# Robotic lawn mower: product brief

**Who and why**
- Owners of small and medium gardens who want the lawn kept short without walking behind a mower.
- Our garden brand sells it through DIY stores and services it through dealers with ordinary hand tools.
- Volume: 10,000 a year, made under contract.

**What it must do**
- Mow by itself inside a buried boundary wire, and return to charge.
- Cover 400 m² on a charge: 1.5 h from a 24 V supply at a mean 82 W.
- Cut at least 250 mm wide. The owner sets the height, at least from 30 to 50 mm, without tools.
- Work on slopes up to 25°, up, down and across.
- Notice obstacles ahead, and turn away when it touches one.
- Need blade service no more than once a season.

**Limits**
- At most 800 x 520 x 300 mm and 20 kg; one person carries it.
- Retail price 600 euros; cost ex works 200 euros.

**Must fit**
- Our charging station: two contacts 96 mm apart, 80 mm above the ground, giving up to 29 V and 2 A.
- Our boundary wire and its signal.

**Safety and environment**
- EN 50636-2-107. The blade stops within 2 s when the mower is lifted or its stop control is pressed.
- Outdoors all season: sun, rain, dew, wet clippings, fertiliser; IPX4.

**Maker**
- A contract manufacturer of powered garden tools. It has machining, presswork, welding, plastics and final assembly, and regular suppliers of castings, forgings, extrusions, powder metal, rubber, springs, coatings, motors, batteries and electronics.

---

## What 25° and 18 kg ask for

I plan for 18 kg, or 177 N. Positions are measured forward from the rear axle and up from the lawn. The centre of mass is estimated at 104 mm ahead and 124 mm high, to be confirmed by weighing.

- Climbing 25° takes 177 × sin 25° = 75 N, plus about 16 N of rolling drag. On 200 mm wheels that is 4.5 N m for each of two.
- On the level each driven wheel carries 59 N. I allow three times that, 177 N, for a bump.
- Sweeping 400 m² in 90 minutes at 279 mm takes 16 m/min without overlap. I choose 23 m/min.

## Layout

| Question | Chosen | Alternative | Why it loses |
|---|---|---|---|
| Steering | Two driven rear wheels, two front casters | Steered axle | Needs a steering actuator and can't turn on the spot |
| Energy | Two 12 V 9 Ah lead-acid blocks, 5.3 kg | Lithium pack | Lighter, but dearer; the cost aim decides |
| Battery place | One behind the axle, one in the nose | Both behind | Mass centre moves back 2.65 × 366 / 18 = 54 mm; it tips at about 22° |
| Blade | One rigid 2 mm blade | Disc with thin swinging blades | Thin blades need changing several times a season |
| Height | Cutter rises on a screw | Chassis rises on its wheels | Moves 18 kg instead of about 2 |
| Touch sensing | Whole shell floats | Switched front bumper | Misses knocks on the flanks |

With the batteries split, the mower tips back at atan(104/124) = 40°.

The blade sweeps 279 mm inside a shield of 147 mm radius. The caster wheels swing at 62 mm radius and pass the shield by 3 mm, so a wider blade would push the casters out.

## Driving a wheel without loading its gearhead

A gearmotor could carry the wheel directly. Even with its face at the tub wall, a bump would act 50 mm outboard: 177 N × 50 mm gives 176 MPa in an 8 mm shaft, all borne by the gearhead's small bearings.

So the motor sits beside the axle and drives it through 17 and 51 teeth of module 1.5, at 51 mm centres.

- **Torque:** 2.3 N m × 3, less mesh loss, gives 6.5 N m rated against 4.5 needed. Peak is 13 N m.
- **Speed:** 111 / 3 = 37 rpm, or 23 m/min.
- **Acetal gear:** 170 N on a 14 mm tooth gives 20 MPa rated, and 40 at peak.
- **Axle:** its weakest section under torque is the 9 mm clip groove beside the gear. Peak torque gives 91 MPa of shear there, and the tooth force adds 61 MPa of bending.
- **Bearings:** a bump puts 177 × 59.5 / 23.5 = 448 N on the outer 6001, against a static rating near 2.4 kN.
- **Bracket:** one 3 mm steel U holds motor and bearing housing, so the centre distance doesn't depend on the plastic chassis. A bump bends its base along the row of holes: 6 × 177 × 77.75 / (42.4 × 9) = 216 MPa before the pressed-in nuts are counted. Once the casters move forward for the slopes, each driven wheel carries 177 × 285 / 389 / 2 = 65 N on the level, and three times that gives 238 MPa. DC01 can yield at 140 MPa, so the brackets must be of a stronger steel, such as S355MC, which yields at 355. How much of a hard bump the chassis' collar takes, 0.2 mm clear of the housing, is to be tested.

## A cutter that rises and stops

A 100 W brushless motor turns the blade at 3,000 rpm; the tips run at 44 m/s. The blade is about 0.14 kg, so its inertia is 0.0009 kg m². Braking at 0.32 N m takes 314 × 0.0009 / 0.32 = 0.9 s, before the rotor is counted.

The motor stands in a cup on two 8 mm rods. An M12 screw midway between the rods lifts it without cocking it sideways. Its thread rises at about 3°, so it holds by friction. Two clips stop the nut at 25 and 60 mm, 20 turns apart.

## A shell that feels a bump

Four rocking rods, 40 mm between ball centres, carry the shell on sprung plungers. It moves 8 mm sideways and sinks 5 mm. Rubber boots centre it and seal the posts, and rubber buffers end the sideways travel. Two magnets over three-axis Hall sensors tell a push from a bounce.

Someone will lift the mower by its shell. Each snap socket then carries about (18 − 2.3) × 9.81 / 4 = 39 N. Sockets that pull off in service can't be trusted with that, so two tethers of 3 mm polyamide cord tie the shell to the cover. The float needs up to 64 mm between a tether's two screws; at 68 mm it goes taut once the shell has risen 27 mm. Each must hold the whole 154 N. Even pulled flat along its rib, the taller boss is bent by 154 × 13.9 / 117 = 18 MPa, and ASA yields near 40. A jerk is to be tested.

## Lifting, carrying and the stop button

Each caster drops up to 20 mm when lifted and takes a magnet away from its Hall switch. The spring pushes with 3 N; at 25° uphill each caster still carries 12 N, or 12 × 309 / 389 = 9.5 N after its move forward, so a climb doesn't read as a lift. Lifting by the tail leaves the casters loaded, so the handle has a touch electrode and the nose board a tilt sensor. The stop button drops the relay that feeds all three motors and latches their brakes.

## Keeping water from the electronics

The chassis is a tub closed by an inner cover with 11 screws. A 4 mm foam cord is squeezed into 2.7 mm. Axles have lip seals and the cutter cup a wiper ring. Two breathers air the batteries, and the lower one drains the tub.

## Materials and processes at 10,000 a year

| Pieces | Material | Process and what it asks |
|---|---|---|
| Shell; lid | ASA; PC | Injection moulding: draft; slides for the shell's front holes |
| Chassis, blade shield; inner cover | PP-GF30; ABS | Injection moulding: ribs, cored bosses |
| Handle, motor cup, bearing housing, rocking rods | PA6-GF30 | Injection moulding; fits bored or reamed where they matter |
| Drive brackets; caster forks | Steel S355MC (still DC01 in the model); steel DC01 | Stamped and bent; zinc plated or painted |
| Pinion; wheel gear | Sintered steel; acetal | Pressed and sintered; moulded, bore cored |
| Axle | Stainless 420 | Turned; seal track hardened; seats ground |
| Blade | Stainless 420 | Stamped, hardened to 46 HRC, edges ground |
| Caster stems and pins | Stainless 304 | Cold headed |
| Height screw; nut | Stainless 303; brass | Turned |
| Tyres; boots, buffers | NR; EPDM | Rubber moulding |

A thermoformed shell has cheaper tooling, but its sockets, tubes and screw bosses would have to be added by hand. At this volume the mould is the cheaper way.

## Bought parts and leads

Motors, bearings, seals, batteries, switches, sensors and connectors are bought. Battery leads pass a 20 A fuse and a main switch. The cutter's leads have a loop for 35 mm of travel, and the cover's leads have slack so that they can be plugged before it closes. The shell's leads end in two sealed plugs on the deck, with slack enough that the tethers go taut first.

## Assembly and service

Casters go in from below, motors, gears and cutter from above into the open tub, axles from the sides, then boards and batteries, then the equipped cover. The shell is held just over its posts while plugs and tethers are joined through the hatch; then it snaps on, and wheels, shield and blade come last.

For service, both shell plugs and the two tethers come off through the hatch under the lid, and the shell pulls off its posts. With the height knob off and 11 screws out, the cover lifts. The blade comes off with one screw. All these screws need only ordinary hand tools; the pull that frees the shell is to be measured.

## Check against the brief

- **Size:** met as modelled, 703 x 470 x 260 mm of the 800 x 520 x 300 allowed, over handle, contacts and stop button, with the shell's float. The changed nose and tail must share the 800 − 703 = 97 mm that are left; to be checked.
- **Mass:** to be weighed. The estimate is 18 kg; wheel brakes and the longer nose and tail must stay within the 2 kg left. Carrying by one person is to be tested.
- **Cutting width and height:** met, 279 mm where 250 are asked, and 25 to 60 mm by a knob where 30 to 50 are.
- **Run time:** to be tested. 123 Wh is 57% of the nominal 216 Wh, but lead-acid gives less at this rate and fades with age.
- **400 m²:** to be tested. The blade sweeps about 580 m² before overlap.
- **Slopes:** motor torque is enough uphill. Holding needs a grip of about 0.55 up, 0.8 across and 1.0 down. At an assumed 0.8, facing downhill is **missed**: it holds to about 22°, because the driven wheels are then unloaded. The casters must move 80 mm forward, with a longer tub and cover and a blunter nose around them, which raises the load on the driven wheels to 94 N and cuts the need to 75 / 94 = 0.8. For the nose's added weight and the estimated mass centre, deeper tyre lugs must hold a fifth more, 0.96, on wet grass; to be tested. Across is to be tested.
- **Obstacles:** ultrasonic range and touch ahead are to be tested. In reverse it is **missed**: the handle stands behind the shell and meets the obstacle first. The shell's tail must reach down behind the handle, clear it by more than the 8 mm of float and still leave room for a hand, all within the 800 mm length.
- **Blade stop, EN 50636-2-107, IPX4, seasons outdoors:** to be tested.
- **Blade service:** to be tested.
- **Station:** contact spacing of 96 mm and height of 80 mm met with the shell at rest; docking off centre to be tested. The charging circuit takes 29 V and 2 A.
- **Boundary wire:** coils in the nose; reception and the way back to the station are to be tested.
- **Cost:** not costed; pieces and assembly must be priced against the 200 euros ex works before release. Lead-acid blocks, moulded housings, stamped brackets and the sintered pinion serve it.

One more hazard: the wheels have no mechanical brake. Switched off on a steep slope, the mower creeps downhill. It could run into someone, so each gearmotor needs a spring-applied brake that holds at least 75 × 0.1 / 2 = 3.75 N m at its wheel without current; this adds cost and needs room between the motors.

The model that follows doesn't have the wheel brakes, the casters' move with its longer tub, cover and nose, the deeper tyre lugs, the longer tail or the brackets' stronger steel. All must be made before release.

design.py (build123d, millimetres) builds the pieces and their assembly, and ends with product, the parts list, where each made piece names the folder of its shop programs. Its other words: bodies: what moves as one, the first standing still; joins: how the copies of a body hold; joints: a tree, each at 0 in the pose drawn; holds_by: the pair that keeps a setting, or hand, or load; lifted: off the floor for this move; stops: copies that meet at the end of a range; loops: pins that close a linkage; couples: gears, screws, belts and cables; rolls: how it runs on the floor; springs: their two ends; cables: drawn only; order: each copy with the way it comes from, and how far; show: about six seconds of the product at work; along: threaded on before the wire is fixed; yearly: how many are made in a year; spec: the ratings, loads, sizes and flows of such a product; drives: what moves each axis; tools: tool points with their payload. Part 1 of 3:

FILE: design.py
"""Robotic lawn mower. x runs forward from the rear axle, y to the left, z up from the lawn."""
import functools
import math

from build123d import *


WALL, DRAFT, SHUT_OFF = 3.5, 1.5, 5  # steel that shuts on steel leans by SHUT_OFF
COVE, SMALL_COVE, ROOT_R = 2, 1.3, 1  # inside corners of the mouldings: of full walls; of thin walls and bosses; at low steps and skirts
SIDES = (-1, 1)  # right, left
PILOTS = {2.9: (2.35, 6.2), 3.5: (2.85, 7.4), 4.2: (3.45, 8.8)}  # thread-forming screw: pilot hole, boss

# Shell: side profiles (x, z) from the tail to the foot of the nose, at six distances from the centre plane
SKIRT_Z, TAIL_Z, TAIL_R, FLANK_Y = 50, 146, 7, 210
PROFILES = {
    0: [(-143, 248), (-70, 241), (40, 240), (140, 237), (220, 229), (305, 213), (388, 186), (450, 152), (487, 112), (500, 78), (504, 40)],
    75: [(-143, 247), (-70, 240), (40, 239), (140, 236), (220, 228), (303, 212), (384, 186), (444, 152), (481, 112), (494, 78), (498, 40)],
    140: [(-141, 246), (-70, 238), (40, 237), (140, 234), (220, 227), (298, 213), (370, 189), (428, 157), (464, 116), (477, 78), (481, 40)],
    151: [(-140, 246), (-70, 246), (40, 245), (140, 242), (220, 236), (296, 223), (367, 196), (424, 159), (460, 116), (473, 78), (477, 40)],
    183: [(-135, 244), (-70, 243), (40, 241), (136, 234), (216, 222), (288, 206), (353, 184), (408, 154), (446, 114), (458, 78), (462, 40)],
    FLANK_Y: [(-114, 230), (-62, 229), (40, 215), (126, 198), (206, 180), (276, 163), (340, 146), (395, 125), (423, 99), (433, 72), (437, 40)],
}
BLENDS, CREASE_BLEND = (3, 3, 7), 3  # trough foot, trough lip, roof edge; flank crease
ARCH_LIP_R, ARCH_ROOT_R, ARCH_ROOT_Z, ARCH_Y = 117, 128, 97, 231  # the lip clears the tyre at the end of the shell's float
ARCH_SUNK, ARCH_SPREAD = 4.5, 3  # how far the arch starts inside the flank; the lean of the lip's inner edge, along which the mould parts
SILL = [(105, 224, 74, 90), (318, 213, 57, 61)]  # x, outer face, its top, the top of the slope
BLISTER_X, BLISTER_Z, BLISTER_R, BLISTER_TOP_R, BLISTER_H = 355, 72, 63, 56, 5
POD_TOP, POD_CROWN = [(-90, 248), (40, 249), (140, 246), (220, 239), (305, 224), (388, 196), (430, 176)], 3
# Outlines in plan: rear x, front x, rear and front half width, rear and front corner radius
REAR_POD = (-72, 50, 108, 104, 10, 8)
FRONT_POD = [(168, (305, 420, 94, 81, 5, 60)), (230, (308, 384, 80, 66, 5, 54))]
LID = (37, 303, 102, 87, 4, 8)
WINDOW = (321, 385, 59, 48, 6, 30)
KEYPAD = (-33, 19, 55, 55, 6, 6)
HATCH = (72, 232, 76, 76, 16, 16)  # under the lid
GUTTER, GUTTER_Z = (33.5, 56, 108, 108, 4, 4), 228  # room for the lid's rear edge
KEYPAD_Z, KEYPAD_T, DIGITS_X, DIGITS = 247.5, 1.2, 4, (19, 50.3)
KEYS = [(-22, 17 * k - 42.5) for k in range(6)]
TAIL_AT, TAIL_SLOT = (-3, 41), (19, 6)  # the keypad's tail and its plug pass the roof under the foil
EYE_X, EYE_Y, EYE_Z, EYE_HOLE, HOOD_R, HOOD_X0 = 217, 116, 238, 18, 13, 62
STUD_X, STUD_Y, STUD_Z, STUD_SEAT, STUD_D, STUD_L = 496, 48, 80, 4, 6, 19
STOP_AT, STOP_TRAVEL, STOP_DISH = (-12, -77, 246), 3, 37
RAIN_X, RAIN_Y, RAIN_Z, RAIN_SEAT = -125, 9, 248, 7.5
HINGE_X, HINGE_Z, HINGE_Y, HINGE_PITCH, HINGE_PIN, HINGE_AHEAD, LID_OPEN = 47, 241.5, 90, 13, 4.5, 3.2, 110
LID_WALL, LID_SKIRT = 2.5, 7
LATCH_X, LATCH_Z, LATCH_D, LATCH_H, LATCH_GRIP = 284, 220, 10, 3, 8

# Wheels; y is measured out from the centre plane
AXLE_Z, WHEEL_R, WHEEL_Y, WHEEL_W, RIM_R = 100, 100, 230, 40, 92
SPOKES, SPOKE_W, WINDOW_R0, WINDOW_R1, CAP_R, POCKET = 5, 27, 46, 77, 31, 24
LUGS, LUG_H, TYRE_STRETCH, RIM_KEY, RIM_BACK, RIM_RING = 30, 3.5, 1.9, 1.5, -37, 2.5

# Wheel drive
MODULE, PINION_TEETH, GEAR_TEETH, GEAR_W, PINION_W, PINION_BORE = 1.5, 17, 51, 14, 15, (8.04, 3.02)
CENTRES, MOTOR_ANGLE = MODULE * (PINION_TEETH + GEAR_TEETH) / 2, 30
MOTOR_X, MOTOR_Z = CENTRES * math.cos(math.radians(MOTOR_ANGLE)), AXLE_Z + CENTRES * math.sin(math.radians(MOTOR_ANGLE))
MOTOR_Y, MOTOR_D, MOTOR_L, MOTOR_PILOT, MOTOR_PCD = 116, 42, 108, 22, 35
BRACKET_T, BRACKET_R, BRACKET_HALF, CHEEK_Y, BRACKET_SCREW, BRACKET_PEG = 3, 3, 35, 148.5, 26, 12
BRACKET_Y = (MOTOR_Y + CHEEK_Y) / 2
MOTOR_CHEEK = [(35, 68, 6), (66, 112, 10), (66, 147, 12), (21, 147, 12), (-35, 70, 6)]  # x, z, corner radius
AXLE_CHEEK = [(35, 70, 6), (26, 90, 10), (26, 126, 10), (-26, 126, 10), (-26, 90, 10), (-35, 70, 6)]
GEAR_Y, GEAR_PIN_Y, HUB_PIN_Y, CROSS_PIN_L, CROSS_PIN_HOLE, PIN_RIB_PITCH, CLINCH_D = 134, 140.5, 192.5, 30, 3.98, 26, 8.7
BEARING_Y, BEARING_SEAT, SEAL_Y, AXLE_END = (146.5, 170), 27.92, 179, 225
SHOULDER_Y, RELIEF = WHEEL_Y - POCKET - 0.1, 3  # the washer nips the hub by 0.1, then the nut tightens on steel
CLIP_Y, AXLE_START = (122.8, 145.35), 120
SHAFT_END, NEST_Z, FUNNEL = GEAR_Y + 5, 61, 1.5  # the gear waits on two pegs, where the axle and its pin find the funnels of its hub
HOUSING_D, HOUSING_PCD, SPIGOT_D, COLLAR_Y = 60, 45, 32, 166
GLAND_D, GLAND_L, GLAND_LEAD, GLAND_ANGLE, COLLAR_D = HOUSING_D + 4, 5, 1.7, 18, HOUSING_D + 10  # the seat of the housing's O-ring, and its lead-in

# Chassis and inner cover
TUB = (-128, 390, 160, 160, 28, 34)
RIM_Z, FLOOR_Z, WELL_Z, WELL_X, RECESS_R, FLANGE = 150, 95, 52, 62, 152, 8
SEAT_Z, CORD_D, CORD_AT = RIM_Z + 2.7, 4, 0.8
DECK_Z, NOSE_DECK_Z, DECK_STEP = 192, 171, (236, 250)
EARS = [(x, way * (TUB[2] + 14), way * 90) for x in (-98, 62, 165, 265, 355) for way in SIDES] + [(TUB[1] + 14, 0, 0)]  # x, y, the way it points
BATTERY = (65, 151, 94)  # 12 V 9 Ah lead block
BATTERY_X, NOSE_BATTERY_X = -87.5, 279  # one stands behind the axle; one lies in the nose and keeps it down on a slope of 30 degrees
STRAP_Y, STRAP_Z, STRAP_T, STRAP_W, STRAP_R, PAD_T, PAD_GAP = 91, 72, 1.5, 18, 2, 6, 4
HANDLE_X, HANDLE_Z, HANDLE_Y, HANDLE_W, GRIP_Z = -138, 118, (68, 81), 24, 26
HANDLE_LEAD_Y = sum(HANDLE_Y) / 2
GROMMET_HOLE, TOUCH_LEAD_AT = 12, (TUB[0] + 0.4, 104, 134)
TOUCH_LEAD_WAY = [(30, 83), (78, 76), (306, 141)]  # under the left motor, round a boss and under the main board, which keep the lead off the gears
FUSE_AT, SWITCH_AT, SWITCH_HOLE, SOCKET_AT, PANEL_HOLE, LAMP_X = (92, 54), (130, 58), (30, 22), (130, -56), 12.2, 362
DISPLAY_AT, NOSE_AT, DECK_HOLE = (92, -54), (176, -57), 16.2  # the sockets of the shell's two plugs, which are reached through the hatch
VENTS, VENT_HOLE = [(-70, 0, DECK_Z), (-25, 40, WELL_Z)], 20.3  # air passes the batteries from the well to the deck; the lower one drains the well too
KERB_X, KERB_Y, KERB_H = (68, 226), 80, 4  # leads the gutter's water past switch, fuse and sockets
TETHER_X, TETHER_Y, TETHER_Z = (156, 106), (70, 87), (DECK_Z + 11.5, 220)  # the ends on cover and shell of the two cords that hold the shell if its sockets let go
BUMP_X, BUMP_Y, BUMP_Z, MAGNET_Z, MAGNET_H, HALL_PITCH = 322, 102, NOSE_DECK_Z - 9.5, NOSE_DECK_Z + 7, 5, 19
# Four rubber rings on posts of the cover end the float of the shell, inside skirts that hang from its roof; heights from the deck that carries each
BUFFERS = [(x, way * y, z) for x, y, z in ((-5, 130, DECK_Z), (280, 62, NOSE_DECK_Z)) for way in SIDES]
BUFFER_POST, BUFFER_D, BUFFER_T, BUFFER_Z, BUFFER_TOP, BUFFER_SKIRT, BUFFER_MOUTH = 16, 35, 10, 12.5, 23, 44, 10.5

# Cutter, with the heights on its cup measured from the blade's edge
BLADE_X, CUT_Z, CUT_LOW, CUT_HIGH = 170, 45, 25, 60
BLADE = [(138, -21, 0), (138, 15, 2), (-70, 15, 4), (-80, 21, 0), (-138, 21, 0), (-138, -15, 2), (70, -15, 4), (80, -21, 0)]
BLADE_T, BEVEL, BEVEL_LAND, DRIVE_PIN_HOLE = 2, 25, 0.3, 4.97
DRIVE_PINS = [(way * 14, way * 4) for way in SIDES]  # off the centre line, so that the blade fits only the right way up
SHIELD_R, SHIELD_Z, SHIELD_PCD, CUP_Z, CUTTER_Z, CUP_TOP, CUP_D, SLEEVE = 147, 22, 74, 24.5, 28, 88, 92, (83, 121)
CUTTER_D, CUTTER_L, CUTTER_PCD, CUTTER_PILOT, CUTTER_SEAL = 57, 76, 38, 25, 48
HOLDER_D, HOLDER_T, HOLDER_HUB, HOLDER_TOP, HOLDER_BORE = 42, 6, 18, 18, (10.04, 4.03)
ROD_Y, ROD_D, ROD_L, SCREW_X, SCREW_PITCH, SCREW_Z0, SCREW_Z1, KNOB_Z, SCREW_TOP = 27, 8, 90, 106, 1.75, 106.5, 175.7, 192.5, 206
NUT_D, NUT_L, NUT_FLANGE = 18, 18, 2.5
POINTER_Y, POINTER_Z, POINTER_D, POINTER_L, SCALE_STEP = 56, CUP_TOP + 2, 5, 80, 5  # a pin on the cup rises through the deck, beside a scale
STOP_CLIP_Z = (CUT_LOW + CUP_TOP - NUT_FLANGE - 1.1, CUT_HIGH + CUP_TOP + NUT_L)  # the nut ends its travel on two clips on the screw

# Casters
CASTER_X, CASTER_Y, CASTER_R, CASTER_W, CASTER_YAW = 331, 138, 40, 26, -45
TRAIL, DROP, FORK_T, FORK_GAP, FORK_HALF, CROWN_Z, STEM_D, STEM_TOP = 22, 20, 2.5, 30, 15, 88.5, 10, 150
FORK_LEG = [(15, 74, 5), (-15, 27, 8), (-37, 37, 8), (-15, 76, 5)]
STEM_THREAD, STEM_TAP = 6, 11
BUSH_D, TOWER_Z0, TOWER_Z1, SPRING_Z, LIFT_Y, LIFT_Z = 14, CROWN_Z + 5.5, 127.5, 106.5, 120, 147
RING_MAGNET, HOLDER_H, CAP_BORE, CAP_L = (8, 14, 5), 7, 19.05, 50.8  # bore, outside, height; an end cap of 3/4 x 2 inches closes each tower

# Shell posts, with heights measured from the deck that carries each
POSTS = [(x, way * y, z) for x, y, z in ((-98, 115, DECK_Z), (277, 120, NOSE_DECK_Z)) for way in SIDES]
BALL_Z, ROD_REACH, BALL_D, TOP_BALL_D, NECK_D, RING_PITCH = -8, 40, 11, 8, 4.4, 38
SOCKET_WALL, SOCKET_THROAT, SOCKET_FLANGE, SOCKET_PITCH, BOOT_Z = 1.6, 7.56, (2.5, 4.5), 22, (2.5, 22)
PLUNGER_D, PLUNGER_RISE, PLUNGER_SINK, SEAT_FOOT, POST_FLOOR, FLOAT = 18, 2.5, 5, -16.5, -32, 8
GATE_FLAT = PLUNGER_D / 2 - 1  # keeps the gate's vestige off the plunger's guide

# Boards: place of the underside's centre, size, screw holes, and plugs (kind, x, y, turn)
BOARD_T = 1.6
BOARDS = {
    "Main board": ((187, 115.5, 108), (230, 78), [(x, y) for x in (-110, -50, 25, 110) for y in (-33, 33)],
                   {"J1": ("Battery", -107, -12, 270), "J2": ("Motor", -31, 30, 0), "J3": ("Motor", -31, -30, 180), "J4": ("Cutter", 5, -30, 0), "J5": ("Power", -107, 13, 90),
                    "J6": ("Panel", 49, 32, 0), "J7": ("Sensor", 108, 2.5, 90), "J8": ("Power", -94, 32, 0), "J9": ("Signal", 70, 33, 0)}),
    "Cutter board": ((190, -112, 108), (110, 70), [(x, y) for x in (-50, 50) for y in (-30, 30)], {"J1": ("Cutter", 46, 0, 90), "J2": ("Phase", -46, 0, 90), "J3": ("Control", 28, -22, 0)}),
    "Sensor board": ((357, 0, 108), (54, 170), [(x, y) for x in (-22, 22) for y in (-80, 80)],
                     {"J1": ("Sensor", -21, 2.5, 90), "J2": ("Hall", 0, -78, 0), "J3": ("Hall", 0, 78, 0), "J4": ("Hall", -21, -64, 90), "J5": ("Hall", -21, 64, 90),
                      "J6": ("Signal", -21, -48, 90), "J7": ("Signal", -21, 48, 90), "J8": ("Signal", 5, 0, 90)}),
    "Display board": ((-17, 0, 234.9), (72, 110), [(x, y) for x in (-31, 31) for y in (-50, 50)], {"J1": ("Control", -30, 0, 90), "J2": ("Signal", -30, 24, 90), "J3": ("Keypad", 14, 46, 0)}),
}
PLUGS = {  # name, length, width, height with its plug, pins
    "Battery": ("XT60 board connector with keyed plug, 30 A", 15.6, 8.2, 24, 2), "Power": ("JST VH 2-pin header with latching plug, 10 A", 8, 8.5, 16.5, 2),
    "Motor": ("Molex Micro-Fit 2x4 header with latching plug, 8.5 A", 15.7, 7.4, 17.6, 8), "Cutter": ("Molex Micro-Fit 2x5 header with latching plug, 8.5 A", 18.7, 7.4, 17.6, 10),
    "Phase": ("Molex Mega-Fit 2x2 header with latching plug, 23 A", 12.4, 12.5, 25, 4), "Keypad": ("Molex SL 6-pin header with latching plug for a flat tail", 17.8, 5.1, 17, 6),
    **{kind: (f"JST XH {pins}-pin header with keyed plug", 2.5 * pins + 2.4, 5.8, 9.8, pins) for kind, pins in (("Sensor", 14), ("Panel", 10), ("Control", 7), ("Hall", 3), ("Signal", 2))},
}
THICK_PINS = {"Battery": (4.5, 7.2, 1), "Power": (1.7, 3.96, 1), "Phase": (1.8, 5.7, 2)}  # hole, pitch, rows
CUT = Mode.SUBTRACT


def tan(degrees):
    return math.tan(math.radians(degrees))


def circle_of(diameter, count=4, start=45):
    return [(diameter / 2 * math.cos(math.radians(start + 360 * k / count)), diameter / 2 * math.sin(math.radians(start + 360 * k / count))) for k in range(count)]


def ear_places(z=0.0, back=0.0):
    """The screw ears round the chassis' rim, with x pointing outward."""
    return [Location((x, y, z), (0, 0, turn)) * Pos(-back, 0) for x, y, turn in EARS]


def profile(points):
    """A half section (radius, z), to be revolved about z."""
    return Face(Wire.make_polygon([(r, 0, z) for r, z in points]))


def rounded_profile(points):
    """A half section (radius, z) in which a third number rounds the corner."""
    return rounded([(*p, 0)[:3] for p in points], Plane.XZ)


def rounded(corners, plane=Plane.XY):
    """A flat outline from corners (u, v, radius)."""
    face = Face(Wire.make_polygon([c[:2] for c in corners]))
    for u, v, radius in corners:
        if radius:
            face = face.fillet_2d(radius, [face.vertices().sort_by_distance((u, v, 0))[0]])
    return plane * face


def peg(d, z0, z1, draft=0.55, mode=Mode.ADD):
    """A boss, pin or hole, d across at z0, that narrows by the draft toward z1."""
    length, plane = abs(z1 - z0), Plane((0, 0, z0), x_dir=(1, 0, 0), z_dir=(0, 0, z1 - z0))
    add(Solid.make_cone(d / 2, d / 2 - length * tan(draft), length, plane) if draft else Solid.make_cylinder(d / 2, length, plane), mode=mode)


def bore(d, z0, z1, draft=0.0):
    peg(d, z0, z1, draft, CUT)


def rib(length, width, z0, z1, draft=0.55, mode=Mode.ADD):
    """A rib, pad or slot, length by width at z0, that narrows by the draft toward z1."""
    less = 2 * abs(z1 - z0) * tan(draft)
    plane = Plane((0, 0, z0), x_dir=(1, 0, 0), z_dir=(0, 0, z1 - z0))
    with_draft = Solid.make_wedge(length, abs(z1 - z0), width, less / 2, less / 2, length - less / 2, width - less / 2)
    add(plane.location * Location((-length / 2, width / 2, 0), (90, 0, 0)) * with_draft, mode=mode)


def boss(d, z0, z1, draft=0.55, root=SMALL_COVE):
    """A peg with a round root on the face at z0."""
    r, way = d / 2, math.copysign(1, z1 - z0)
    foot, flank, top = (r + root, 0, z0), (r - root * tan(draft), 0, z0 + way * root), (r - abs(z1 - z0) * tan(draft), 0, z1)
    section = Wire([Edge.make_tangent_arc(foot, (-1, 0, 0), flank), *Wire.make_polygon([flank, top, (0, 0, z1), (0, 0, z0), foot], close=False).edges()])
    add(Solid.revolve(Face(section), 360, Axis.Z))


def corners_of(solid, where, inside=True):
    """The sharp inside (or outside) corners of a solid whose middle lies where asked."""
    normals = {}
    for face in solid.faces():
        for edge in face.edges().filter_by(lambda e: where(e @ 0.5)):
            normals.setdefault(edge, []).append(face.normal_at(edge @ 0.5))
    sharp = {edge: pair[0] - pair[1] for edge, pair in normals.items() if len(pair) == 2 and pair[0].get_angle(pair[1]) > 30}
    return [edge for edge, aside in sharp.items() if solid.is_inside(edge @ 0.5 + aside * 0.05) == inside]


def level(z):
    return lambda at: abs(at.Z - z) < 0.01


def pilot_hole(screw, z0, z1):
    bore(PILOTS[screw][0], z0, z1, 0.55)


def screw_boss(screw, root, top, depth):
    """A boss for a thread-forming screw, with its cored pilot hole and a lead-in."""
    pilot, boss = PILOTS[screw]
    way = math.copysign(1, top - root)
    peg(boss + 2 * abs(top - root) * tan(0.55), root, top)
    pilot_hole(screw, top, top - way * depth)
    bore(pilot + 1, top, top - way * 0.6, 45)


def plan(x0, x1, w0, w1, r0, r1, z, grow=0.0):
    """An outline with round corners at height z, grown all round."""
    corners = [(x0 - grow, -w0 - grow, r0 + grow), (x1 + grow, -w1 - grow, r1 + grow), (x1 + grow, w1 + grow, r1 + grow), (x0 - grow, w0 + grow, r0 + grow)]
    return rounded(corners, Plane.XY.offset(z))


def tower(outline, z0, z1, grow=0.0, draft=DRAFT):
    """The outline, true at z0, drawn in by the draft toward z1 (or out, if the draft is negative)."""
    if draft < 0:
        return tower(outline, z1, z0, grow - abs(z1 - z0) * tan(draft), -draft)
    face = plan(*outline, z0, grow)
    return Solid.extrude_taper(face if z1 > z0 else -face, (0, 0, z1 - z0), draft)


# ---- Shell and what it carries

def on_flank(y, x, z):
    """A point on a plane that lies y from the centre at the skirt and leans in by the draft."""
    return Vector(x, y * (1 - (z - SKIRT_Z) * tan(DRAFT) / FLANK_Y), z)


def skin_rows(depth):
    """The side profiles from the right flank to the left, each moved in by depth along the surface's normal."""
    half = []
    for y, rows in PROFILES.items():
        (x, z), foot = rows[0], rows[-1][1]
        tail = x - TAIL_R
        half.append([on_flank(y, *p) for p in [(tail - (z - foot) * tan(DRAFT), foot), (tail, z - TAIL_R), (tail, z), *rows]])
    net = [[Vector(p.X, -p.Y, p.Z) for p in row] for row in half[:0:-1]] + half
    flank = Vector(0, 1, tan(DRAFT)).normalized()

    def inward(i, k):
        row = net[i]
        before = (row[k] - row[k - 1]).normalized() if k else Vector()
        after = (row[k + 1] - row[k]).normalized() if k < len(row) - 1 else Vector()
        along = (before if k in (1, 3) else before + after).normalized()
        a = along.cross(row[k] - net[i - 1][k]).normalized() if i else Vector(0, -flank.Y, flank.Z)
        b = along.cross(net[i + 1][k] - row[k]).normalized() if i < len(net) - 1 else flank
        return (a + b) * (-depth / (1 + a.dot(b)))

    sunk = []
    for i, row in enumerate(net):
        moves = [inward(i, k) for k in range(len(row))]
        moves[2] = Vector(moves[1].X, (moves[1].Y + moves[3].Y) / 2, moves[3].Z)
        moves[0].Z = moves[-1].Z = -depth
        sunk.append([p + m for p, m in zip(row, moves)])
    return sunk


@functools.cache
def skin(depth):
    """The shell's main body, depth under its outer surface: the profiles lofted across the width and blended at the creases."""
    rows, true = skin_rows(depth), skin_rows(0)
    last, steps = len(rows) - 1, [0.0]
    for a, b in zip(true[2][3:], true[2][4:]):
        steps.append(steps[-1] + (b - a).length)

    def mix(a, b, t):
        return [p + (q - p) * t for p, q in zip(a, b)]

    def toward(i, j, size):
        return mix(rows[i], rows[j], size / (true[j][6] - true[i][6]).length)

    def down_the_flank(row):
        moves = [Vector(1, 0, 0), *[Vector(1, 0, -1)] * 3]
        moves += [Vector((b - a).Z, 0, -(b - a).X).normalized() for a, b in zip(row[3:], row[5:])] + [Vector(-1, 0, 0)]
        points = [p + m * CREASE_BLEND for p, m in zip(row, moves)]
        return [Vector(p.X, math.copysign(on_flank(FLANK_Y, p.X, p.Z).Y - depth, p.Y), p.Z) for p in points]

    def blend(before, corner, after):
        return [before, mix(mix(before, after, 0.5), corner, 0.5), after]

    def wire(row):
        return Wire([Edge.make_line(*row[:2]), Edge.make_bezier(*row[1:4]), Edge.make_spline(row[3:], parameters=steps), Edge.make_line(row[-1], row[0])])

    blends = [blend(down_the_flank(rows[0]), rows[0], toward(0, 1, CREASE_BLEND))]
    for i in (1, 2, 3, last - 3, last - 2, last - 1):
        size = BLENDS[abs(i - last // 2) - 2]
        blends.append(blend(toward(i, i - 1, size), rows[i], toward(i, i + 1, size)))
    blends.append(blend(toward(last, last - 1, CREASE_BLEND), rows[last], down_the_flank(rows[last])))
    strips = [[a[-1], *(rows[4:last - 3] if k == 3 else []), b[0]] for k, (a, b) in enumerate(zip(blends, blends[1:]))]
    faces = [face for strip in blends + strips for face in Shell.make_loft([wire(row) for row in strip]).faces()]
    return Solid(Shell([*faces, Face(wire(blends[0][0])), Face(wire(blends[-1][-1]))])).fix()


def round_headed(points):
    return Wire([Edge.make_line(*points[:2]), Edge.make_three_point_arc(*points[1:4]), Edge.make_line(*points[3:]), Edge.make_line(points[4], points[0])])


def arch_points(r, z, foot, draft):
    """Five points (across, z) of a round-headed outline whose legs spread by the draft."""
    spring = (r * math.cos(math.radians(draft)), z + r * math.sin(math.radians(draft)))
    leg = (spring[0] + (spring[1] - foot) * tan(draft), foot)
    return [(-leg[0], foot), (-spring[0], spring[1]), (0, z + r), spring, leg]


def arch(y, x, z, r, foot, spread=DRAFT):
    return round_headed([on_flank(y, x + u, h) for u, h in arch_points(r, z, foot, spread)])


def arch_lip(way, depth):
    """The outline at which a wheel arch ends, depth under its outer surface."""
    return arch(way * (ARCH_Y + depth / 3), 0, AXLE_Z, ARCH_LIP_R - depth * 1.35, 35 - depth, ARCH_SPREAD if depth else DRAFT)


def hood(way, depth):
    """The tapering hood over an ultrasonic head."""
    ends = ((HOOD_X0 + depth, 7, 237), (EYE_X - depth, HOOD_R, EYE_Z))
    return Solid.make_loft([round_headed([Vector(x + (h - EYE_Z) * tan(lean), way * EYE_Y + u, h) for u, h in arch_points(r - depth, z, 218 - depth, 4)])
                            for (x, r, z), lean in zip(ends, (20, -DRAFT))], ruled=True)


@functools.cache
def under_pod(depth):
    """All that lies under the crowned top of pod and lid, depth below it."""
    wires = []
    for y, drop in ((-120, POD_CROWN), (0, 0), (120, POD_CROWN)):
        top = [Vector(x, y, z - drop - depth * (1 + max(x - 200, 0) / 2400)) for x, z in POD_TOP]
        feet = [Vector(top[-1].X, y, 120), Vector(top[0].X, y, 120)]
        wires.append(Wire([Edge.make_spline(top, parameters=[x for x, z in POD_TOP]), *(Edge.make_line(a, b) for a, b in zip([top[-1], *feet], [*feet, top[0]]))]))
    return Solid.make_loft(wires)


@functools.cache
def shell_body(depth):
    """The shell as a solid, depth under its outer surface, with wheel arches, sills, blisters, hoods, pod and gutter."""
    with BuildPart() as body:
        add(skin(depth))
        for way in SIDES:
            add(Solid.make_loft([arch(way * (FLANK_Y - ARCH_SUNK), 0, ARCH_ROOT_Z, ARCH_ROOT_R - depth * 1.2, 35 - depth), arch_lip(way, depth)], ruled=True))
            sections = [[(FLANK_Y - 6, 33 - depth), (y - depth, 33 - depth), (y - depth, z - depth / 2), (FLANK_Y - 1 - depth, top - depth / 2), (FLANK_Y - 6, top - depth / 2)] for x, y, z, top in SILL]
            add(Solid.make_loft([Wire.make_polygon([on_flank(way * y, row[0] + depth * end, z) for y, z in section]) for row, section, end in zip(SILL, sections, (1, -1))], ruled=True))
            add(Solid.make_loft([arch(way * (FLANK_Y + rise - depth), BLISTER_X, BLISTER_Z, r - depth / 3, 36 - depth) for rise, r in ((-0.5, BLISTER_R), (BLISTER_H, BLISTER_TOP_R))], ruled=True))
            add(hood(way, depth))
        add(tower(REAR_POD, 230, 255, -depth, 8) & under_pod(depth))
        add(Solid.make_loft([plan(*outline, z, -depth).outer_wire() for z, outline in FRONT_POD], ruled=True) & under_pod(depth))
        gutter = tower(GUTTER, GUTTER_Z - depth, 256, depth, -DRAFT)
        add(gutter.fillet(COVE + depth, gutter.faces().sort_by(Axis.Z)[0].edges()), mode=CUT)
    return body.part


def roof_z(x, y):
    """Height of a point in the roof's wall, 1 above its underside."""
    return max(p.Z for p, normal in shell_body(WALL).find_intersection_points(Axis((x, y, 0), (0, 0, 1)))) + 1


def hanging_tube(inside, z):
    """A tube under the roof, with its mouth at z."""
    plane, lean = Plane((0, 0, z)), 45 * tan(0.55)
    return Solid.make_cone(inside / 2 + 2, inside / 2 + 2 + lean, 45, plane) - Solid.make_cone(inside / 2, inside / 2 - lean, 45, plane)


def arch_root(way):
    """The round root of a wheel arch on the flank; it ends under the crease."""
    def section(rise, more):
        share = (rise + ARCH_SUNK) / (ARCH_Y - FLANK_Y + ARCH_SUNK)
        return arch(way * (FLANK_Y + rise), 0, ARCH_ROOT_Z + (AXLE_Z - ARCH_ROOT_Z) * share, ARCH_ROOT_R + (ARCH_LIP_R - ARCH_ROOT_R) * share + more, SKIRT_Z - 5)

    return Solid.make_loft([section(-0.1, COVE), section(0.5, COVE / 4), section(COVE, -0.1)]).split(Plane((0, 0, 215), z_dir=(tan(10), 0, 1)), Keep.BOTTOM)


def shell_outside():
    """The shell as a solid, with the rain rim under the lid and round roots to all that stands on roof and flanks."""
    with BuildPart() as outside:
        add(shell_body(0))
        add([tower(HATCH, 222, 250, WALL + 1) & under_pod(5), *(arch_root(way) for way in SIDES)])
        in_trough = lambda at: REAR_POD[0] - 1 < at.X < POD_TOP[-1][0] and abs(at.Y) < EYE_Y + HOOD_R + 2 and at.Z > 165
        fillet(corners_of(outside.part, in_trough), ROOT_R)
        sill_on_arch = lambda at: SILL[0][0] < at.X < ARCH_ROOT_R and abs(at.Y) > FLANK_Y + COVE and SKIRT_Z < at.Z < AXLE_Z
        fillet(corners_of(outside.part, sill_on_arch), COVE)
    return outside.part


def shell_hollow():
    """The room under the shell, with round corners under the pods and the gutter, and the buffers' skirts and the magnets' tubes hanging into it."""
    with BuildPart() as hollow:
        add(shell_body(WALL))
        fillet(corners_of(hollow.part, lambda at: REAR_POD[0] < at.X < HOOD_X0 and abs(at.Y) < GUTTER[2] + WALL + 1 and at.Z > GUTTER_Z, False), SMALL_COVE)
        fillet(corners_of(hollow.part, lambda at: LID[1] < at.X < POD_TOP[-1][0] and abs(at.Y) < LID[3] and at.Z > NOSE_DECK_Z, False), ROOT_R)
        add([Location((x, y), math.copysign(90, y)) * hanging_tube(BUFFER_SKIRT, deck + BUFFER_MOUTH) for x, y, deck in BUFFERS], mode=CUT)
        on_skirt = lambda at: any(math.hypot(at.X - x, at.Y - y) < BUFFER_SKIRT / 2 + 3 and at.Z > deck + BUFFER_TOP for x, y, deck in BUFFERS)
        fillet(corners_of(hollow.part, on_skirt, False), ROOT_R)
        add([Pos(BUMP_X, way * BUMP_Y) * hanging_tube(9, MAGNET_Z) for way in SIDES], mode=CUT)
        on_tube = lambda at: math.hypot(at.X - BUMP_X, abs(at.Y) - BUMP_Y) < 8 and at.Z > MAGNET_Z + MAGNET_H
        fillet(corners_of(hollow.part, on_tube, False), SMALL_COVE)
    return hollow.part


def socket_bosses():
    """The bosses of the post sockets, and a rib that bears on each."""
    with BuildPart() as bosses:
        for x, y, deck in POSTS:
            ball = deck + BALL_Z + ROD_REACH
            for at in ((x, y + way * SOCKET_PITCH / 2) for way in SIDES):
                with Locations(at):
                    peg(PILOTS[2.9][1], ball + SOCKET_FLANGE[1], roof_z(*at), -0.55)
            with Locations((x, y)):
                rib(2, SOCKET_PITCH - 4, roof_z(x, y), ball + TOP_BALL_D / 2 + SOCKET_WALL)
    return bosses.part


def hatch():
    return tower(HATCH, 205, 256, 0, -DRAFT)


def make_shell():
    (board_x, _, board_z), _, board_holes, _ = BOARDS["Display board"]
    with BuildPart() as shell:
        add(shell_outside())
        add(shell_hollow(), mode=CUT)
        split(bisect_by=Plane.XY.offset(SKIRT_Z))
        with Locations((-100, 0)):
            rib(200, 500, TAIL_Z, 0, 0, CUT)
        add(hatch(), mode=CUT)
        add(tower(WINDOW, 190, 235, -0.3, -0.5) - under_pod(1.5), mode=CUT)
        add(tower(WINDOW, 190, 235, -5.5, -0.5), mode=CUT)
        add(tower(KEYPAD, KEYPAD_Z, 252, 0.2, -DRAFT), mode=CUT)
        with Locations((DIGITS_X, 0)):
            rib(DIGITS[0] + 0.6, DIGITS[1] + 0.6, 250, 240, 0, CUT)
        with Locations(TAIL_AT):
            rib(*TAIL_SLOT, 250, 240, 0, CUT)
        with Locations(STOP_AT):  # finger room round the button, to twist it free
            peg(STOP_DISH + 2, -0.3, -WALL, 10)
            add(Solid.revolve(rounded_profile([(0, 0), (STOP_DISH / 2 - 3 * tan(30), 0, COVE), (STOP_DISH / 2, 3), (0, 3)]), 360, Axis.Z), mode=CUT)
            bore(16.2, 1, -5)
        with Locations(*[(RAIN_X, way * RAIN_Y, RAIN_Z) for way in SIDES]):  # level seats for the rain electrodes
            for end in (0, -RAIN_SEAT):
                peg(8.6, -4.2, end, 3)
            bore(4.3, 1, -RAIN_SEAT)
        with Locations((LATCH_X, 0, LATCH_Z)):
            for end in (0, -LATCH_GRIP):
                peg(15.5, -LATCH_GRIP / 2, end, 3)
            bore(LATCH_D + 0.1, 1, -LATCH_GRIP - 1)
        with Locations(*[(HINGE_X + HINGE_AHEAD, way * (HINGE_Y - k * HINGE_PITCH), GUTTER_Z) for way in SIDES for k in (0, 1)]):
            bore(3.2, 1, -WALL - 1)
        with Locations(*[(HINGE_X, way * 102, GUTTER_Z) for way in SIDES]):  # drains
            bore(5, 1, -WALL - 1)
        with Locations(*[Location((EYE_X, way * EYE_Y, EYE_Z), (0, 90, 0)) for way in SIDES]):
            bore(EYE_HOLE, 2, -WALL - 1)
        for way in SIDES:  # flat seats for the studs' terminals
            add(Solid.make_box(3, 14, 23, Plane((STUD_X - STUD_SEAT, way * STUD_Y - 7, STUD_Z - 7))) & skin(WALL - 1))
        with Locations(*[Location((STUD_X, way * STUD_Y, STUD_Z), (0, 90, 0)) for way in SIDES]):
            bore(11, 5, 0, 3)
            bore(5.3, 1, -STUD_SEAT - 1)
        add(socket_bosses())
        with Locations(*[(TETHER_X[1], way * TETHER_Y[1]) for way in SIDES]):
            rib(16, 2.2, roof_z(TETHER_X[1], TETHER_Y[1]), TETHER_Z[1] + 3)
            screw_boss(4.2, roof_z(TETHER_X[1], TETHER_Y[1]), TETHER_Z[1], 13)
        with Locations(*[(x, y, deck + BALL_Z + ROD_REACH + SOCKET_FLANGE[1]) for x, y, deck in POSTS]), GridLocations(0, SOCKET_PITCH, 1, 2):
            pilot_hole(2.9, 0, 8)
            bore(PILOTS[2.9][0] + 1, 0, 0.6, 45)
        with Locations(*[(BUMP_X, way * BUMP_Y) for way in SIDES]):  # seats of the bump sensors' magnets
            bore(10.1, MAGNET_Z, MAGNET_Z + MAGNET_H, 0.55)
        with Locations(*[(board_x + x, y) for x, y in board_holes]):
            screw_boss(2.9, 246.2, board_z + BOARD_T, 8.6)
    return shell.part


def lid_body(depth):
    """The lid as a solid, depth inside its outer surface; inside, it is open at the rear."""
    longer = 30 if depth else 0
    outline = (LID[0] - longer, LID[1], LID[2] + longer * (LID[2] - LID[3]) / (LID[1] - LID[0]), *LID[3:])
    return tower(outline, 205, 255, 0.8 - depth) & under_pod(depth - 0.5)


def snap_slots():
    """The way off each hinge pin, through knuckle and skirt."""
    with BuildPart() as slots:
        for way in SIDES:
            with BuildSketch(Plane.XZ.offset(-way * (HINGE_Y + 9))):
                with Locations((HINGE_X, HINGE_Z)):
                    Trapezoid(HINGE_PIN - 0.1, 5, 88.5, align=(Align.CENTER, Align.MAX))
            extrude(amount=6, both=True)
    return slots.part


def make_lid():
    with BuildPart() as lid:
        add(lid_body(0))
        add(lid_body(LID_WALL), mode=CUT)
        add(under_pod(LID_SKIRT), mode=CUT)
        for way in SIDES:  # hinge knuckles; they snap off their pins if the lid is forced back
            with BuildSketch(Plane.XZ.offset(-way * (HINGE_Y + 7.5))):
                with Locations((HINGE_X, HINGE_Z)):
                    Circle(4.3)
                    Trapezoid(8.6, 4.8, 91.5, align=(Align.CENTER, Align.MIN))
            extrude(amount=3.8, both=True)
        add(snap_slots(), mode=CUT)
        with Locations(Location((HINGE_X, 0, HINGE_Z), (90, 0, 0))):
            for way in SIDES:
                bore(HINGE_PIN + 0.2, way * (HINGE_Y + 3.5), way * (LID[2] + 2))
        add(Solid.make_cone(6.7, 6.8, 10, Plane((LATCH_X, 0, LATCH_Z + LATCH_H))) & under_pod(1))  # seat of the strike
        with Locations((LATCH_X, 0, LATCH_Z + LATCH_H)):
            bore(10, 0, 1)
            bore(8, 0, 2.5, 1)
    return lid.part


def hinge_block(way):
    """The posts stand ahead of the pin, and stop the lid's tail well past its balance."""
    top, posts = HINGE_Z - GUTTER_Z, [(HINGE_AHEAD, -way * k * HINGE_PITCH) for k in (0, 1)]
    with BuildPart() as block:
        with Locations(*posts):
            peg(6.6, top, 0)
            peg(6.6, top, top + 2.4, 20)
        with Locations((HINGE_AHEAD, -way * HINGE_PITCH / 2)):
            rib(2.5, HINGE_PITCH, top, 0)
        with Locations(Location((0, 0, top), (-90 * way, 0, 0))):
            peg(6.4, 1, 3.2, 0)
            peg(HINGE_PIN, 0, 10.7, 0)
            peg(HINGE_PIN, 10.7, 11.2, 45)
        with Locations(*posts):
            pilot_hole(2.9, 0, top)
    return block.part


def make_hinge_block():
    return hinge_block(-1)


def make_left_hinge_block():
    return hinge_block(1)


def make_window():
    with BuildPart() as window:
        add(tower(WINDOW, 190, 235, -0.4, 0.5) & under_pod(-0.5))
        add(under_pod(1.45), mode=CUT)
    return window.part


def make_eye_sleeve():
    with BuildPart() as sleeve:
        revolve(profile([(7.75, -7), (8.6, -7), (9.4, -WALL - 0.8), (9.4, -WALL - 0.3), (9, -WALL - 0.3), (9, 0.3), (10, 0.3), (10, 1.5), (7.75, 1.5)]), Axis.Z)
    return sleeve.part


STUD_PROFILE = [(0, -13), (2, -13), (2.5, -12.5), (2.5, 0), (5, 0), (5, 2.5), (3.5, 3.5), (STUD_D / 2, 3.5), (STUD_D / 2, STUD_L - 1.5), (1.5, STUD_L), (0, STUD_L)]
ELECTRODE_PROFILE = [(0, -14), (1.6, -14), (2, -13.6), (2, 0), (3.8, 0), (3.8, 1.3), (2.8, 2.2), (0, 2.2)]


def make_charging_stud():
    with BuildPart() as stud:
        revolve(profile(STUD_PROFILE), Axis.Z)
    return stud.part


def make_rain_electrode():
    with BuildPart() as electrode:
        revolve(profile(ELECTRODE_PROFILE), Axis.Z)
    return electrode.part


# ---- Shell posts: a rocking rod on a sprung plunger, centred by a rubber boot

def make_rocking_rod():
    """Lies along x, as it is moulded; both balls are cored from either side."""
    with BuildPart() as rod:
        Sphere(BALL_D / 2)
        with Locations((ROD_REACH, 0)):
            Sphere(TOP_BALL_D / 2)
        with Locations(Rot(0, 90, 0)):
            peg(NECK_D, 0, ROD_REACH, 0)
        for x, d in ((0, 5), (ROD_REACH, 3)):
            with Locations((x, 0)):
                for way in SIDES:
                    bore(d, way * 6, way * 1, 3)
    return rod.part


def make_plunger():
    """Its origin is the centre of the ball."""
    top, foot, r = -PLUNGER_RISE - BALL_Z, SEAT_FOOT + 1.5 - BALL_Z, PLUNGER_D / 2
    with BuildPart() as plunger:
        revolve(profile([(6.2, foot), (r - 0.1, foot), (r, foot + 0.5), (r - 0.12, top - 0.5), (r - 0.6, top), (5, top), (4.3, 3.6), (4.3, 0), (5.8, 0), (5.8, foot + 0.4)]), Axis.Z)
        Sphere(BALL_D / 2 + 0.1, mode=CUT)
        extrude(profile([(GATE_FLAT, foot), (r + 1, foot), (r + 1, top), (GATE_FLAT - 0.15, top), (GATE_FLAT, foot + 0.5)]), r, both=True, mode=CUT)
    return plunger.part


def make_ball_seat():
    """Its origin is the centre of the ball."""
    foot = SEAT_FOOT - BALL_Z
    with BuildPart() as seat:
        revolve(profile([(2.9, foot - 2), (4.4, foot - 2), (4.8, foot), (8.7, foot), (8.7, foot + 1.5), (5.85, foot + 1.5), (5.85, -3.4), (5.4, -3), (2.7, -3)]), Axis.Z)
        Sphere(BALL_D / 2 + 0.02, mode=CUT)
    return seat.part


def make_post_ring():
    with BuildPart() as ring:
        with BuildSketch():
            Circle(15)
            SlotCenterToCenter(RING_PITCH, 9)
        extrude(amount=2.5, taper=1)
        peg(24, 2.5, 8, 1)
        bore(20, 8, 2.5, 1)
        bore(13, 0, 2.5)
        with GridLocations(RING_PITCH, 0, 2, 1):
            bore(3.8, 0, 2.5)
    return ring.part


def make_post_boot():
    """A bellows that seals the post and is the spring that centres its rod."""
    foot, top = BOOT_Z
    outer = [(14, foot), (13.9, 9), (11, 11), (12.5, 13.5), (8.5, 15.5), (9.5, 18), (4.5, 20), (4.2, top)]
    inner = [(NECK_D / 2 - 0.15, top), (NECK_D / 2 - 0.15, 18.5), (7, 17), (6, 15), (10, 12.8), (8.6, 10.5), (11.25, 8.2), (11.35, foot)]
    with BuildPart() as boot:
        revolve(profile(outer + inner), Axis.Z)
    return boot.part


def make_post_socket():
    """Its origin is the centre of the ball. Two jaws, slit along the flange, snap round the ball and carry the mower when it is lifted by its shell."""
    r, throat, (under, over) = TOP_BALL_D / 2 + SOCKET_WALL, SOCKET_THROAT / 2, SOCKET_FLANGE
    with BuildPart() as socket:
        with BuildSketch(Plane.XY.offset(under)):
            Circle(r + 1.5)
            SlotCenterToCenter(SOCKET_PITCH, 8, rotation=90)
        extrude(amount=over - under, taper=1)
        revolve(profile([(throat + 1, -3.5), (r - 0.1, -3.5), (r, under), (r - 1, over), (r - 2.5, r), (0, r), (0, 0), (throat, 0), (throat, -1.6)]), Axis.Z)
        Sphere(TOP_BALL_D / 2 + 0.02, mode=CUT)
        with PolarLocations(r - 1, 2, 90):
            rib(5, 1, -4, under, 1, CUT)
        with GridLocations(0, SOCKET_PITCH, 1, 2):
            bore(3.2, under, over)
    return socket.part


def make_buffer():
    """A ring that is stretched onto its post, and thins to its rim so that it takes a bump softly: at full speed the four give by a third."""
    inside, r = BUFFER_POST / 2 - 0.3, BUFFER_D / 2
    with BuildPart() as buffer:
        revolve(profile([(inside, 0), (inside + 2.5, 0), (r, BUFFER_T / 3), (r, 2 * BUFFER_T / 3), (inside + 2.5, BUFFER_T), (inside, BUFFER_T)]), Axis.Z)
    return buffer.part


def make_coil(outer, wire, length):
    with BuildPart() as coil:
        peg(outer, 0, length, 0)
        bore(outer - 2 * wire, 0, length)
    return coil.part


LOAD_SPRING = dict(wire=1.0, outer=12, active_coils=4, free_length=18.5, fitted_length=SEAT_FOOT - POST_FLOOR)
CASTER_SPRING = dict(wire=1.0, outer=24, active_coils=6, free_length=45, fitted_length=SPRING_Z - CROWN_Z)  # 3 N: on a climb of 30 degrees a caster still carries 7


def make_load_spring():
    return make_coil(LOAD_SPRING["outer"], LOAD_SPRING["wire"], LOAD_SPRING["fitted_length"])


def make_caster_spring():
    return make_coil(CASTER_SPRING["outer"], CASTER_SPRING["wire"], CASTER_SPRING["fitted_length"])


# ---- Chassis and inner cover

def on_axle(way, y, turn=0.0, x=0.0, z=AXLE_Z):
    """A place on a wheel's axis (or its motor's), y from the centre plane, with z pointing outward."""
    return Location((x, way * y, z), (-90 * way, 0, 0)) * Rot(0, 0, -way * turn)


def tub_body(depth):
    """The tub as a solid, depth inside its outer surface: a deep rear well, and a raised floor over cutter and casters."""
    with BuildPart() as body:
        add(tower(TUB, RIM_Z + depth, WELL_Z + depth, -depth + depth * tan(DRAFT)))
        with Locations((BLADE_X, 0)):
            bore(2 * (RECESS_R + depth) + 2 * 50 * tan(DRAFT), FLOOR_Z - 50, FLOOR_Z + depth, DRAFT)
        with Locations((WELL_X - depth + 200, 0)):
            rib(400 + 2 * 50 * tan(DRAFT), 400, FLOOR_Z - 50, FLOOR_Z + depth, DRAFT, CUT)
        fillet(corners_of(body.part, lambda at: WELL_Z + WALL + 1 < at.Z < FLOOR_Z and abs(at.Y) < RECESS_R, False), 9 - depth)
        fillet(corners_of(body.part, level(FLOOR_Z + depth)), COVE + depth)
        fillet(corners_of(body.part, lambda at: at.Z < FLOOR_Z + WALL + 1, False), COVE + WALL - depth)
    return body.part


def gland():
    """The room of a housing's O-ring in its collar; both edges of the lead-in are rounded (ISO 3601-2)."""
    r, mouth, foot = GLAND_D / 2, GLAND_D / 2 + GLAND_LEAD * tan(GLAND_ANGLE), COLLAR_Y - GLAND_L
    section = [(0, foot), (r, foot), (r, COLLAR_Y - GLAND_LEAD, 1), (mouth, COLLAR_Y, 0.3), (mouth + 1, COLLAR_Y), (mouth + 1, COLLAR_Y + 1), (0, COLLAR_Y + 1)]
    return Solid.revolve(rounded_profile(section), 360, Axis.Z)


def make_chassis():
    floor, well, low = FLOOR_Z + WALL, WELL_Z + WALL, RIM_Z - WALL
    with BuildPart() as tub:
        add(tub_body(0))
        add(tower(TUB, low, RIM_Z, FLANGE))
        fillet(corners_of(tub.part, level(low)), COVE)
        with Locations(*[on_axle(way, 0) for way in SIDES]):
            peg(COLLAR_D, TUB[2] - 2.8, COLLAR_Y, 1)
        fillet(corners_of(tub.part, lambda at: abs(at.X) < COLLAR_D), SMALL_COVE)
        with Locations(*ear_places(back=6)):
            rib(12, 8, low, RIM_Z)
        for grow, width in ((CORD_AT - 2.2, 1.7), (CORD_AT + 3.8, 1.6)):  # the two ribs of the seal's groove
            add(tower(TUB, RIM_Z, SEAT_Z, grow) - tower(TUB, SEAT_Z, RIM_Z, grow - width + 0.1))
        add(tub_body(WALL), mode=CUT)
        with Locations(*ear_places()):
            peg(9.3, low, RIM_Z - 14)
            screw_boss(4.2, low, SEAT_Z, 14.5)
        # ribs round the batteries, which also stiffen the floor
        side = BATTERY[1] / 2 + 1.6
        with Locations(*[(NOSE_BATTERY_X + end * (BATTERY[2] / 2 + 1.6), 0) for end in SIDES]):
            rib(2.2, 100, floor, floor + 8)
        with Locations(*[(NOSE_BATTERY_X + 42, way * side) for way in SIDES]):
            rib(132, 2.2, floor, floor + 7)
        with Locations(*[(BATTERY_X + 34, way * side) for way in SIDES]):
            rib(128, 2.2, well, well + 10)
        with Locations((BATTERY_X + BATTERY[0] / 2 + 1.6, 0)):
            rib(2.2, 2 * side, well, well + 8)
        with Locations(*[(BATTERY_X - BATTERY[0] / 2 - 1.7, way * 50) for way in SIDES]):
            rib(3, 2.2, well - 0.5, well + 10)
        with Locations(*[(BATTERY_X, way * STRAP_Y) for way in SIDES]):
            screw_boss(4.2, well, STRAP_Z, 16)
        # wheel drives
        for way in SIDES:
            with Locations(on_axle(way, 0)):
                bore(HOUSING_D + 0.4, COLLAR_Y, TUB[2] - 7)
                add(gland(), mode=CUT)
            with Locations(*[(end * BRACKET_SCREW, way * BRACKET_Y) for end in SIDES]):
                bore(6.6, WELL_Z, well)
            with Locations(*[(end * BRACKET_PEG, way * BRACKET_Y) for end in SIDES]):
                peg(4.95, well, NEST_Z - 0.5)
                peg(4.8, NEST_Z - 0.5, NEST_Z, 45)
        # cutter well, guide rods and height screw
        with Locations((BLADE_X, 0)):
            boss(CUP_D + 13.5, floor, floor + 8, 1)
            bore(CUP_D + 8, floor + 8, floor)
            bore(CUP_D + 2.5, FLOOR_Z, floor)
        for at, top, d in [((SCREW_X, way * ROD_Y), CUT_LOW + SLEEVE[0] - 0.5, ROD_D - 0.05) for way in SIDES] + [((SCREW_X, 0), SCREW_Z0, ROD_D + 0.2)]:
            with Locations(at):
                boss(13.8, floor, top, 1)
                bore(d, top, floor)
                bore(d + 1, top, top - 0.5, 45)
        # caster towers and the posts of the lift switches
        with Locations(*[(CASTER_X, way * CASTER_Y) for way in SIDES]):
            boss(31, floor, SPRING_Z + WALL, 1)
            bore(25, FLOOR_Z, SPRING_Z, 1)
            peg(19, SPRING_Z, TOWER_Z0)
            peg(19.4, SPRING_Z + WALL, TOWER_Z1)
            for end in (TOWER_Z0, TOWER_Z1):
                bore(BUSH_D, end, (TOWER_Z0 + TOWER_Z1) / 2, 0.55)
        with Locations(*[(CASTER_X + end * HALL_PITCH / 2, way * LIFT_Y) for end in SIDES for way in SIDES]):
            screw_boss(2.9, floor, LIFT_Z, 12)
            bore(4, FLOOR_Z, LIFT_Z - 25, 0.55)
        with Locations(*[(CASTER_X, way * LIFT_Y) for way in SIDES]):
            rib(HALL_PITCH - 3.5, 2.6, floor, LIFT_Z - 2)
        for name in ("Main board", "Cutter board", "Sensor board"):
            (x, y, z), _, holes, _ = BOARDS[name]
            with Locations(*[(x + u, y + v) for u, v in holes]):
                screw_boss(2.9, floor, z, 9)
        with Locations(*[Location((0, way * y, HANDLE_Z), (0, -90, 0)) for way in SIDES for y in HANDLE_Y]):
            rib(HANDLE_W - 2, 2.4, -TUB[0] - 2, -HANDLE_X)
            screw_boss(4.2, -TUB[0] - 2, -HANDLE_X, 11.5)
        with Locations(Location(TOUCH_LEAD_AT, (0, -90, 0))):
            bore(GROMMET_HOLE, 1, -WALL - 1)
        with Locations(VENTS[1]):
            bore(VENT_HOLE, 0, WALL)
    return tub.part


def cover_body(depth):
    """The inner cover as a solid, depth inside its outer surface: a high rear deck, and a low one under the nose."""
    with BuildPart() as body:
        add(tower(TUB, SEAT_Z - 2 * depth, DECK_Z - depth, -WALL - 0.3 - depth + 2 * depth * tan(DRAFT)))
        with BuildSketch(Plane.XZ):
            back = depth * 0.57
            Polygon((DECK_STEP[0] - back, DECK_Z - depth), (DECK_STEP[1] - back, NOSE_DECK_Z - depth), (420, NOSE_DECK_Z - depth), (420, DECK_Z + 1), (DECK_STEP[0] - back, DECK_Z + 1), align=None)
        extrude(amount=200, both=True, mode=CUT)
        fillet(body.edges().filter_by(Axis.Y).filter_by_position(Axis.X, DECK_STEP[0] - 5, DECK_STEP[1] + 5), 6)
        fillet([e for e in body.edges() if e.bounding_box().min.Z > NOSE_DECK_Z - depth - 0.1 and (abs(e.center().Y) > 100 or not 0 < e.center().X < 300)], 5.5 - depth)
    return body.part

def height_scale():
    """A stair beside the pointer, with a step at its top for each 5 mm of cutting height."""
    tops, tread = [height + POINTER_Z + POINTER_L for height in range(CUT_LOW, CUT_HIGH + 1, SCALE_STEP)], 2
    length = tread * len(tops) + 1
    with BuildPart() as scale:
        with BuildSketch(Plane.XZ):
            Polygon((length, DECK_Z), *[(tread * k + run, z) for k, z in enumerate(tops) for run in (0.2, tread)][::-1], (0, DECK_Z), align=None)
        extrude(amount=2, both=True)
        rib(3 * length, 2.8, DECK_Z, tops[-1], mode=Mode.INTERSECT)
    return scale.part


def make_inner_cover():
    under = DECK_Z - WALL
    with BuildPart() as cover:
        add(cover_body(0))
        with BuildSketch(Plane.XY.offset(SEAT_Z)):
            add(plan(*TUB, 0, FLANGE))
            with Locations(*ear_places(back=5)):
                SlotCenterToCenter(10, 11)
        extrude(amount=WALL)
        fillet(corners_of(cover.part, level(SEAT_Z + WALL)), SMALL_COVE)
        add(tower(TUB, SEAT_Z, SEAT_Z - 5, -WALL - 0.3, 3))  # lip inside the chassis' rim
        add(cover_body(WALL), mode=CUT)
        with Locations(*BUFFERS):
            boss(BUFFER_POST + 5, 0, BUFFER_Z, 1)
            peg(BUFFER_POST, BUFFER_Z, BUFFER_TOP)
            peg(BUFFER_POST - 0.3, BUFFER_TOP, BUFFER_TOP + 1, 45)
            bore(BUFFER_POST - 1.5, -WALL, BUFFER_Z - 3, 1)
            bore(BUFFER_POST - 5.5, BUFFER_Z - 3, BUFFER_TOP - 2, 1)
        with Locations((KERB_X[0], 0)):
            rib(2.2, 2 * KERB_Y + 2.2, DECK_Z, DECK_Z + KERB_H)
        with Locations(*[(sum(KERB_X) / 2, way * KERB_Y) for way in SIDES]):
            rib(KERB_X[1] - KERB_X[0], 2.2, DECK_Z, DECK_Z + KERB_H)
        with Locations(*[(TETHER_X[0], way * TETHER_Y[0]) for way in SIDES]):
            rib(16, 2.2, DECK_Z, TETHER_Z[0] - 3)
            screw_boss(4.2, DECK_Z, TETHER_Z[0], 13)
        add(Pos(BLADE_X + 8.5, POINTER_Y) * height_scale())
        with Locations(*ear_places()):
            bore(4.6, SEAT_Z, SEAT_Z + WALL)
        with Locations((-40, 0), (30, 0), (205, 0)):
            rib(2.2, 300, under, under - 7)
        with Locations(*[(60, way * 85) for way in SIDES]):
            rib(330, 2.2, under, under - 6)
        with Locations(*POSTS):
            boss(PLUNGER_D + 5.6, -WALL, SEAT_FOOT - PLUNGER_SINK - 2.5)
            peg(19, SEAT_FOOT - PLUNGER_SINK - 2.5, POST_FLOOR - 2.5)
            bore(PLUNGER_D + 0.65, 0, SEAT_FOOT - PLUNGER_SINK, 0.55)
            bore(13.6, SEAT_FOOT - PLUNGER_SINK, POST_FLOOR, 1)
        with Locations(*[(x + end * RING_PITCH / 2, y, z) for x, y, z in POSTS for end in SIDES]):
            peg(PILOTS[3.5][1], -WALL, -13.5)
            pilot_hole(3.5, 0, -11.5)
        with Locations(*[(BUMP_X + end * HALL_PITCH / 2, way * BUMP_Y) for way in SIDES for end in SIDES]):
            screw_boss(2.9, NOSE_DECK_Z - WALL, BUMP_Z, 7.5)
        rods = [((SCREW_X, way * ROD_Y), CUT_HIGH + SLEEVE[1] + 0.5, FLOOR_Z + WALL + ROD_L + 0.2, 0.3) for way in SIDES]
        for at, mouth, end, play in [*rods, ((SCREW_X, 0), SCREW_Z1 + 0.3, DECK_Z, 0.45)]:
            with Locations(at):
                boss(13.5, under, mouth)
                bore(ROD_D + 1.2, mouth, mouth + 0.6, 45)
                bore(ROD_D + play, mouth, end, 0.55)
        with Locations((SCREW_X, 0)):  # seat of the O-ring, which the knob's hub keeps in
            bore(ROD_D + 2.4, DECK_Z, DECK_Z - 2)
        for d, *places in ((GROMMET_HOLE, (BLADE_X, POINTER_Y)), (PANEL_HOLE, SOCKET_AT), (DECK_HOLE, FUSE_AT, DISPLAY_AT, NOSE_AT), (VENT_HOLE, VENTS[0][:2])):
            with Locations(*places):
                bore(d, DECK_Z, under)
        with Locations(SWITCH_AT):
            rib(*SWITCH_HOLE, DECK_Z, under, 0, CUT)
        with Locations((LAMP_X, 0, NOSE_DECK_Z)):
            bore(5.1, 0, -WALL)
    return cover.part


def handle_bridge(depth):
    """The handle as a solid, depth inside its outer surface; z points back from the chassis."""
    half = [(46 + depth * 0.64, GRIP_Z + depth), (58 + depth * 0.64, depth), (95, depth), (95, 10 + 3 * depth), (64, 42 + 3 * depth)]
    side = Plane.XZ.offset(-20) * Face(Wire.make_polygon([*half, *[(-x, z) for x, z in half[::-1]]]))
    with BuildPart() as body:
        add(Solid.extrude(side, (0, -40, 0)) & tower((-91, 91, HANDLE_W / 2, HANDLE_W / 2, 8, 8), -1, 60, -depth, -1))
        fillet(corners_of(body.part, level(GRIP_Z + depth)), COVE + depth)
        fillet(corners_of(body.part, lambda at: at.Z < depth + 0.1 and abs(at.X) < 61, False), COVE + WALL - depth)
        fillet(corners_of(body.part, level(GRIP_Z + depth), False), 1.5 * WALL - depth)
    return body.part


def make_handle():
    """A channel that bridges from foot to foot."""
    with BuildPart() as handle:
        add(handle_bridge(0))
        add(handle_bridge(WALL), mode=CUT)
        with Locations((HANDLE_LEAD_Y, 0)):  # for the lead of the touch plate
            bore(3, 0, WALL)
        with Locations(*[(way * y, 0) for way in SIDES for y in HANDLE_Y]):
            bore(4.6, 0, WALL)
    return handle.part


TOUCH_PLATE = [(-40, -7, 2), (40, -7, 2), (40, 7, 2), (-40, 7, 2)]
PAD = [(-STRAP_W / 2, -70, 2), (STRAP_W / 2, -70, 2), (STRAP_W / 2, 70, 2), (-STRAP_W / 2, 70, 2)]


def make_touch_plate():
    with BuildPart() as plate:
        extrude(rounded(TOUCH_PLATE), 0.5)
    return plate.part


def make_battery_pad():
    """Closed-cell foam, squeezed by a third."""
    with BuildPart() as pad:
        extrude(rounded(PAD), PAD_T)
    return pad.part


STRAP_LEG, STRAP_END, STRAP_H = BATTERY[1] / 2 + 3, STRAP_Y + 8, WELL_Z + WALL + BATTERY[2] + PAD_GAP - STRAP_Z


def make_battery_strap():
    """A hat section along y; its feet stand on z = 0."""
    t, r = STRAP_T, STRAP_R
    half = [(STRAP_LEG, STRAP_H, r), (STRAP_LEG, 0, r + t), (STRAP_END, 0, 0), (STRAP_END, t, 0), (STRAP_LEG + t, t, r), (STRAP_LEG + t, STRAP_H + t, r + t)]
    with BuildPart() as strap:
        extrude(rounded([*half, *[(-y, z, radius) for y, z, radius in half[::-1]]], Plane.YZ), STRAP_W / 2, both=True)
        with GridLocations(0, 2 * STRAP_Y, 1, 2):
            bore(4.8, 0, t)
        bore(4, STRAP_H, STRAP_H + t)  # pilot hole for the die
    return strap.part
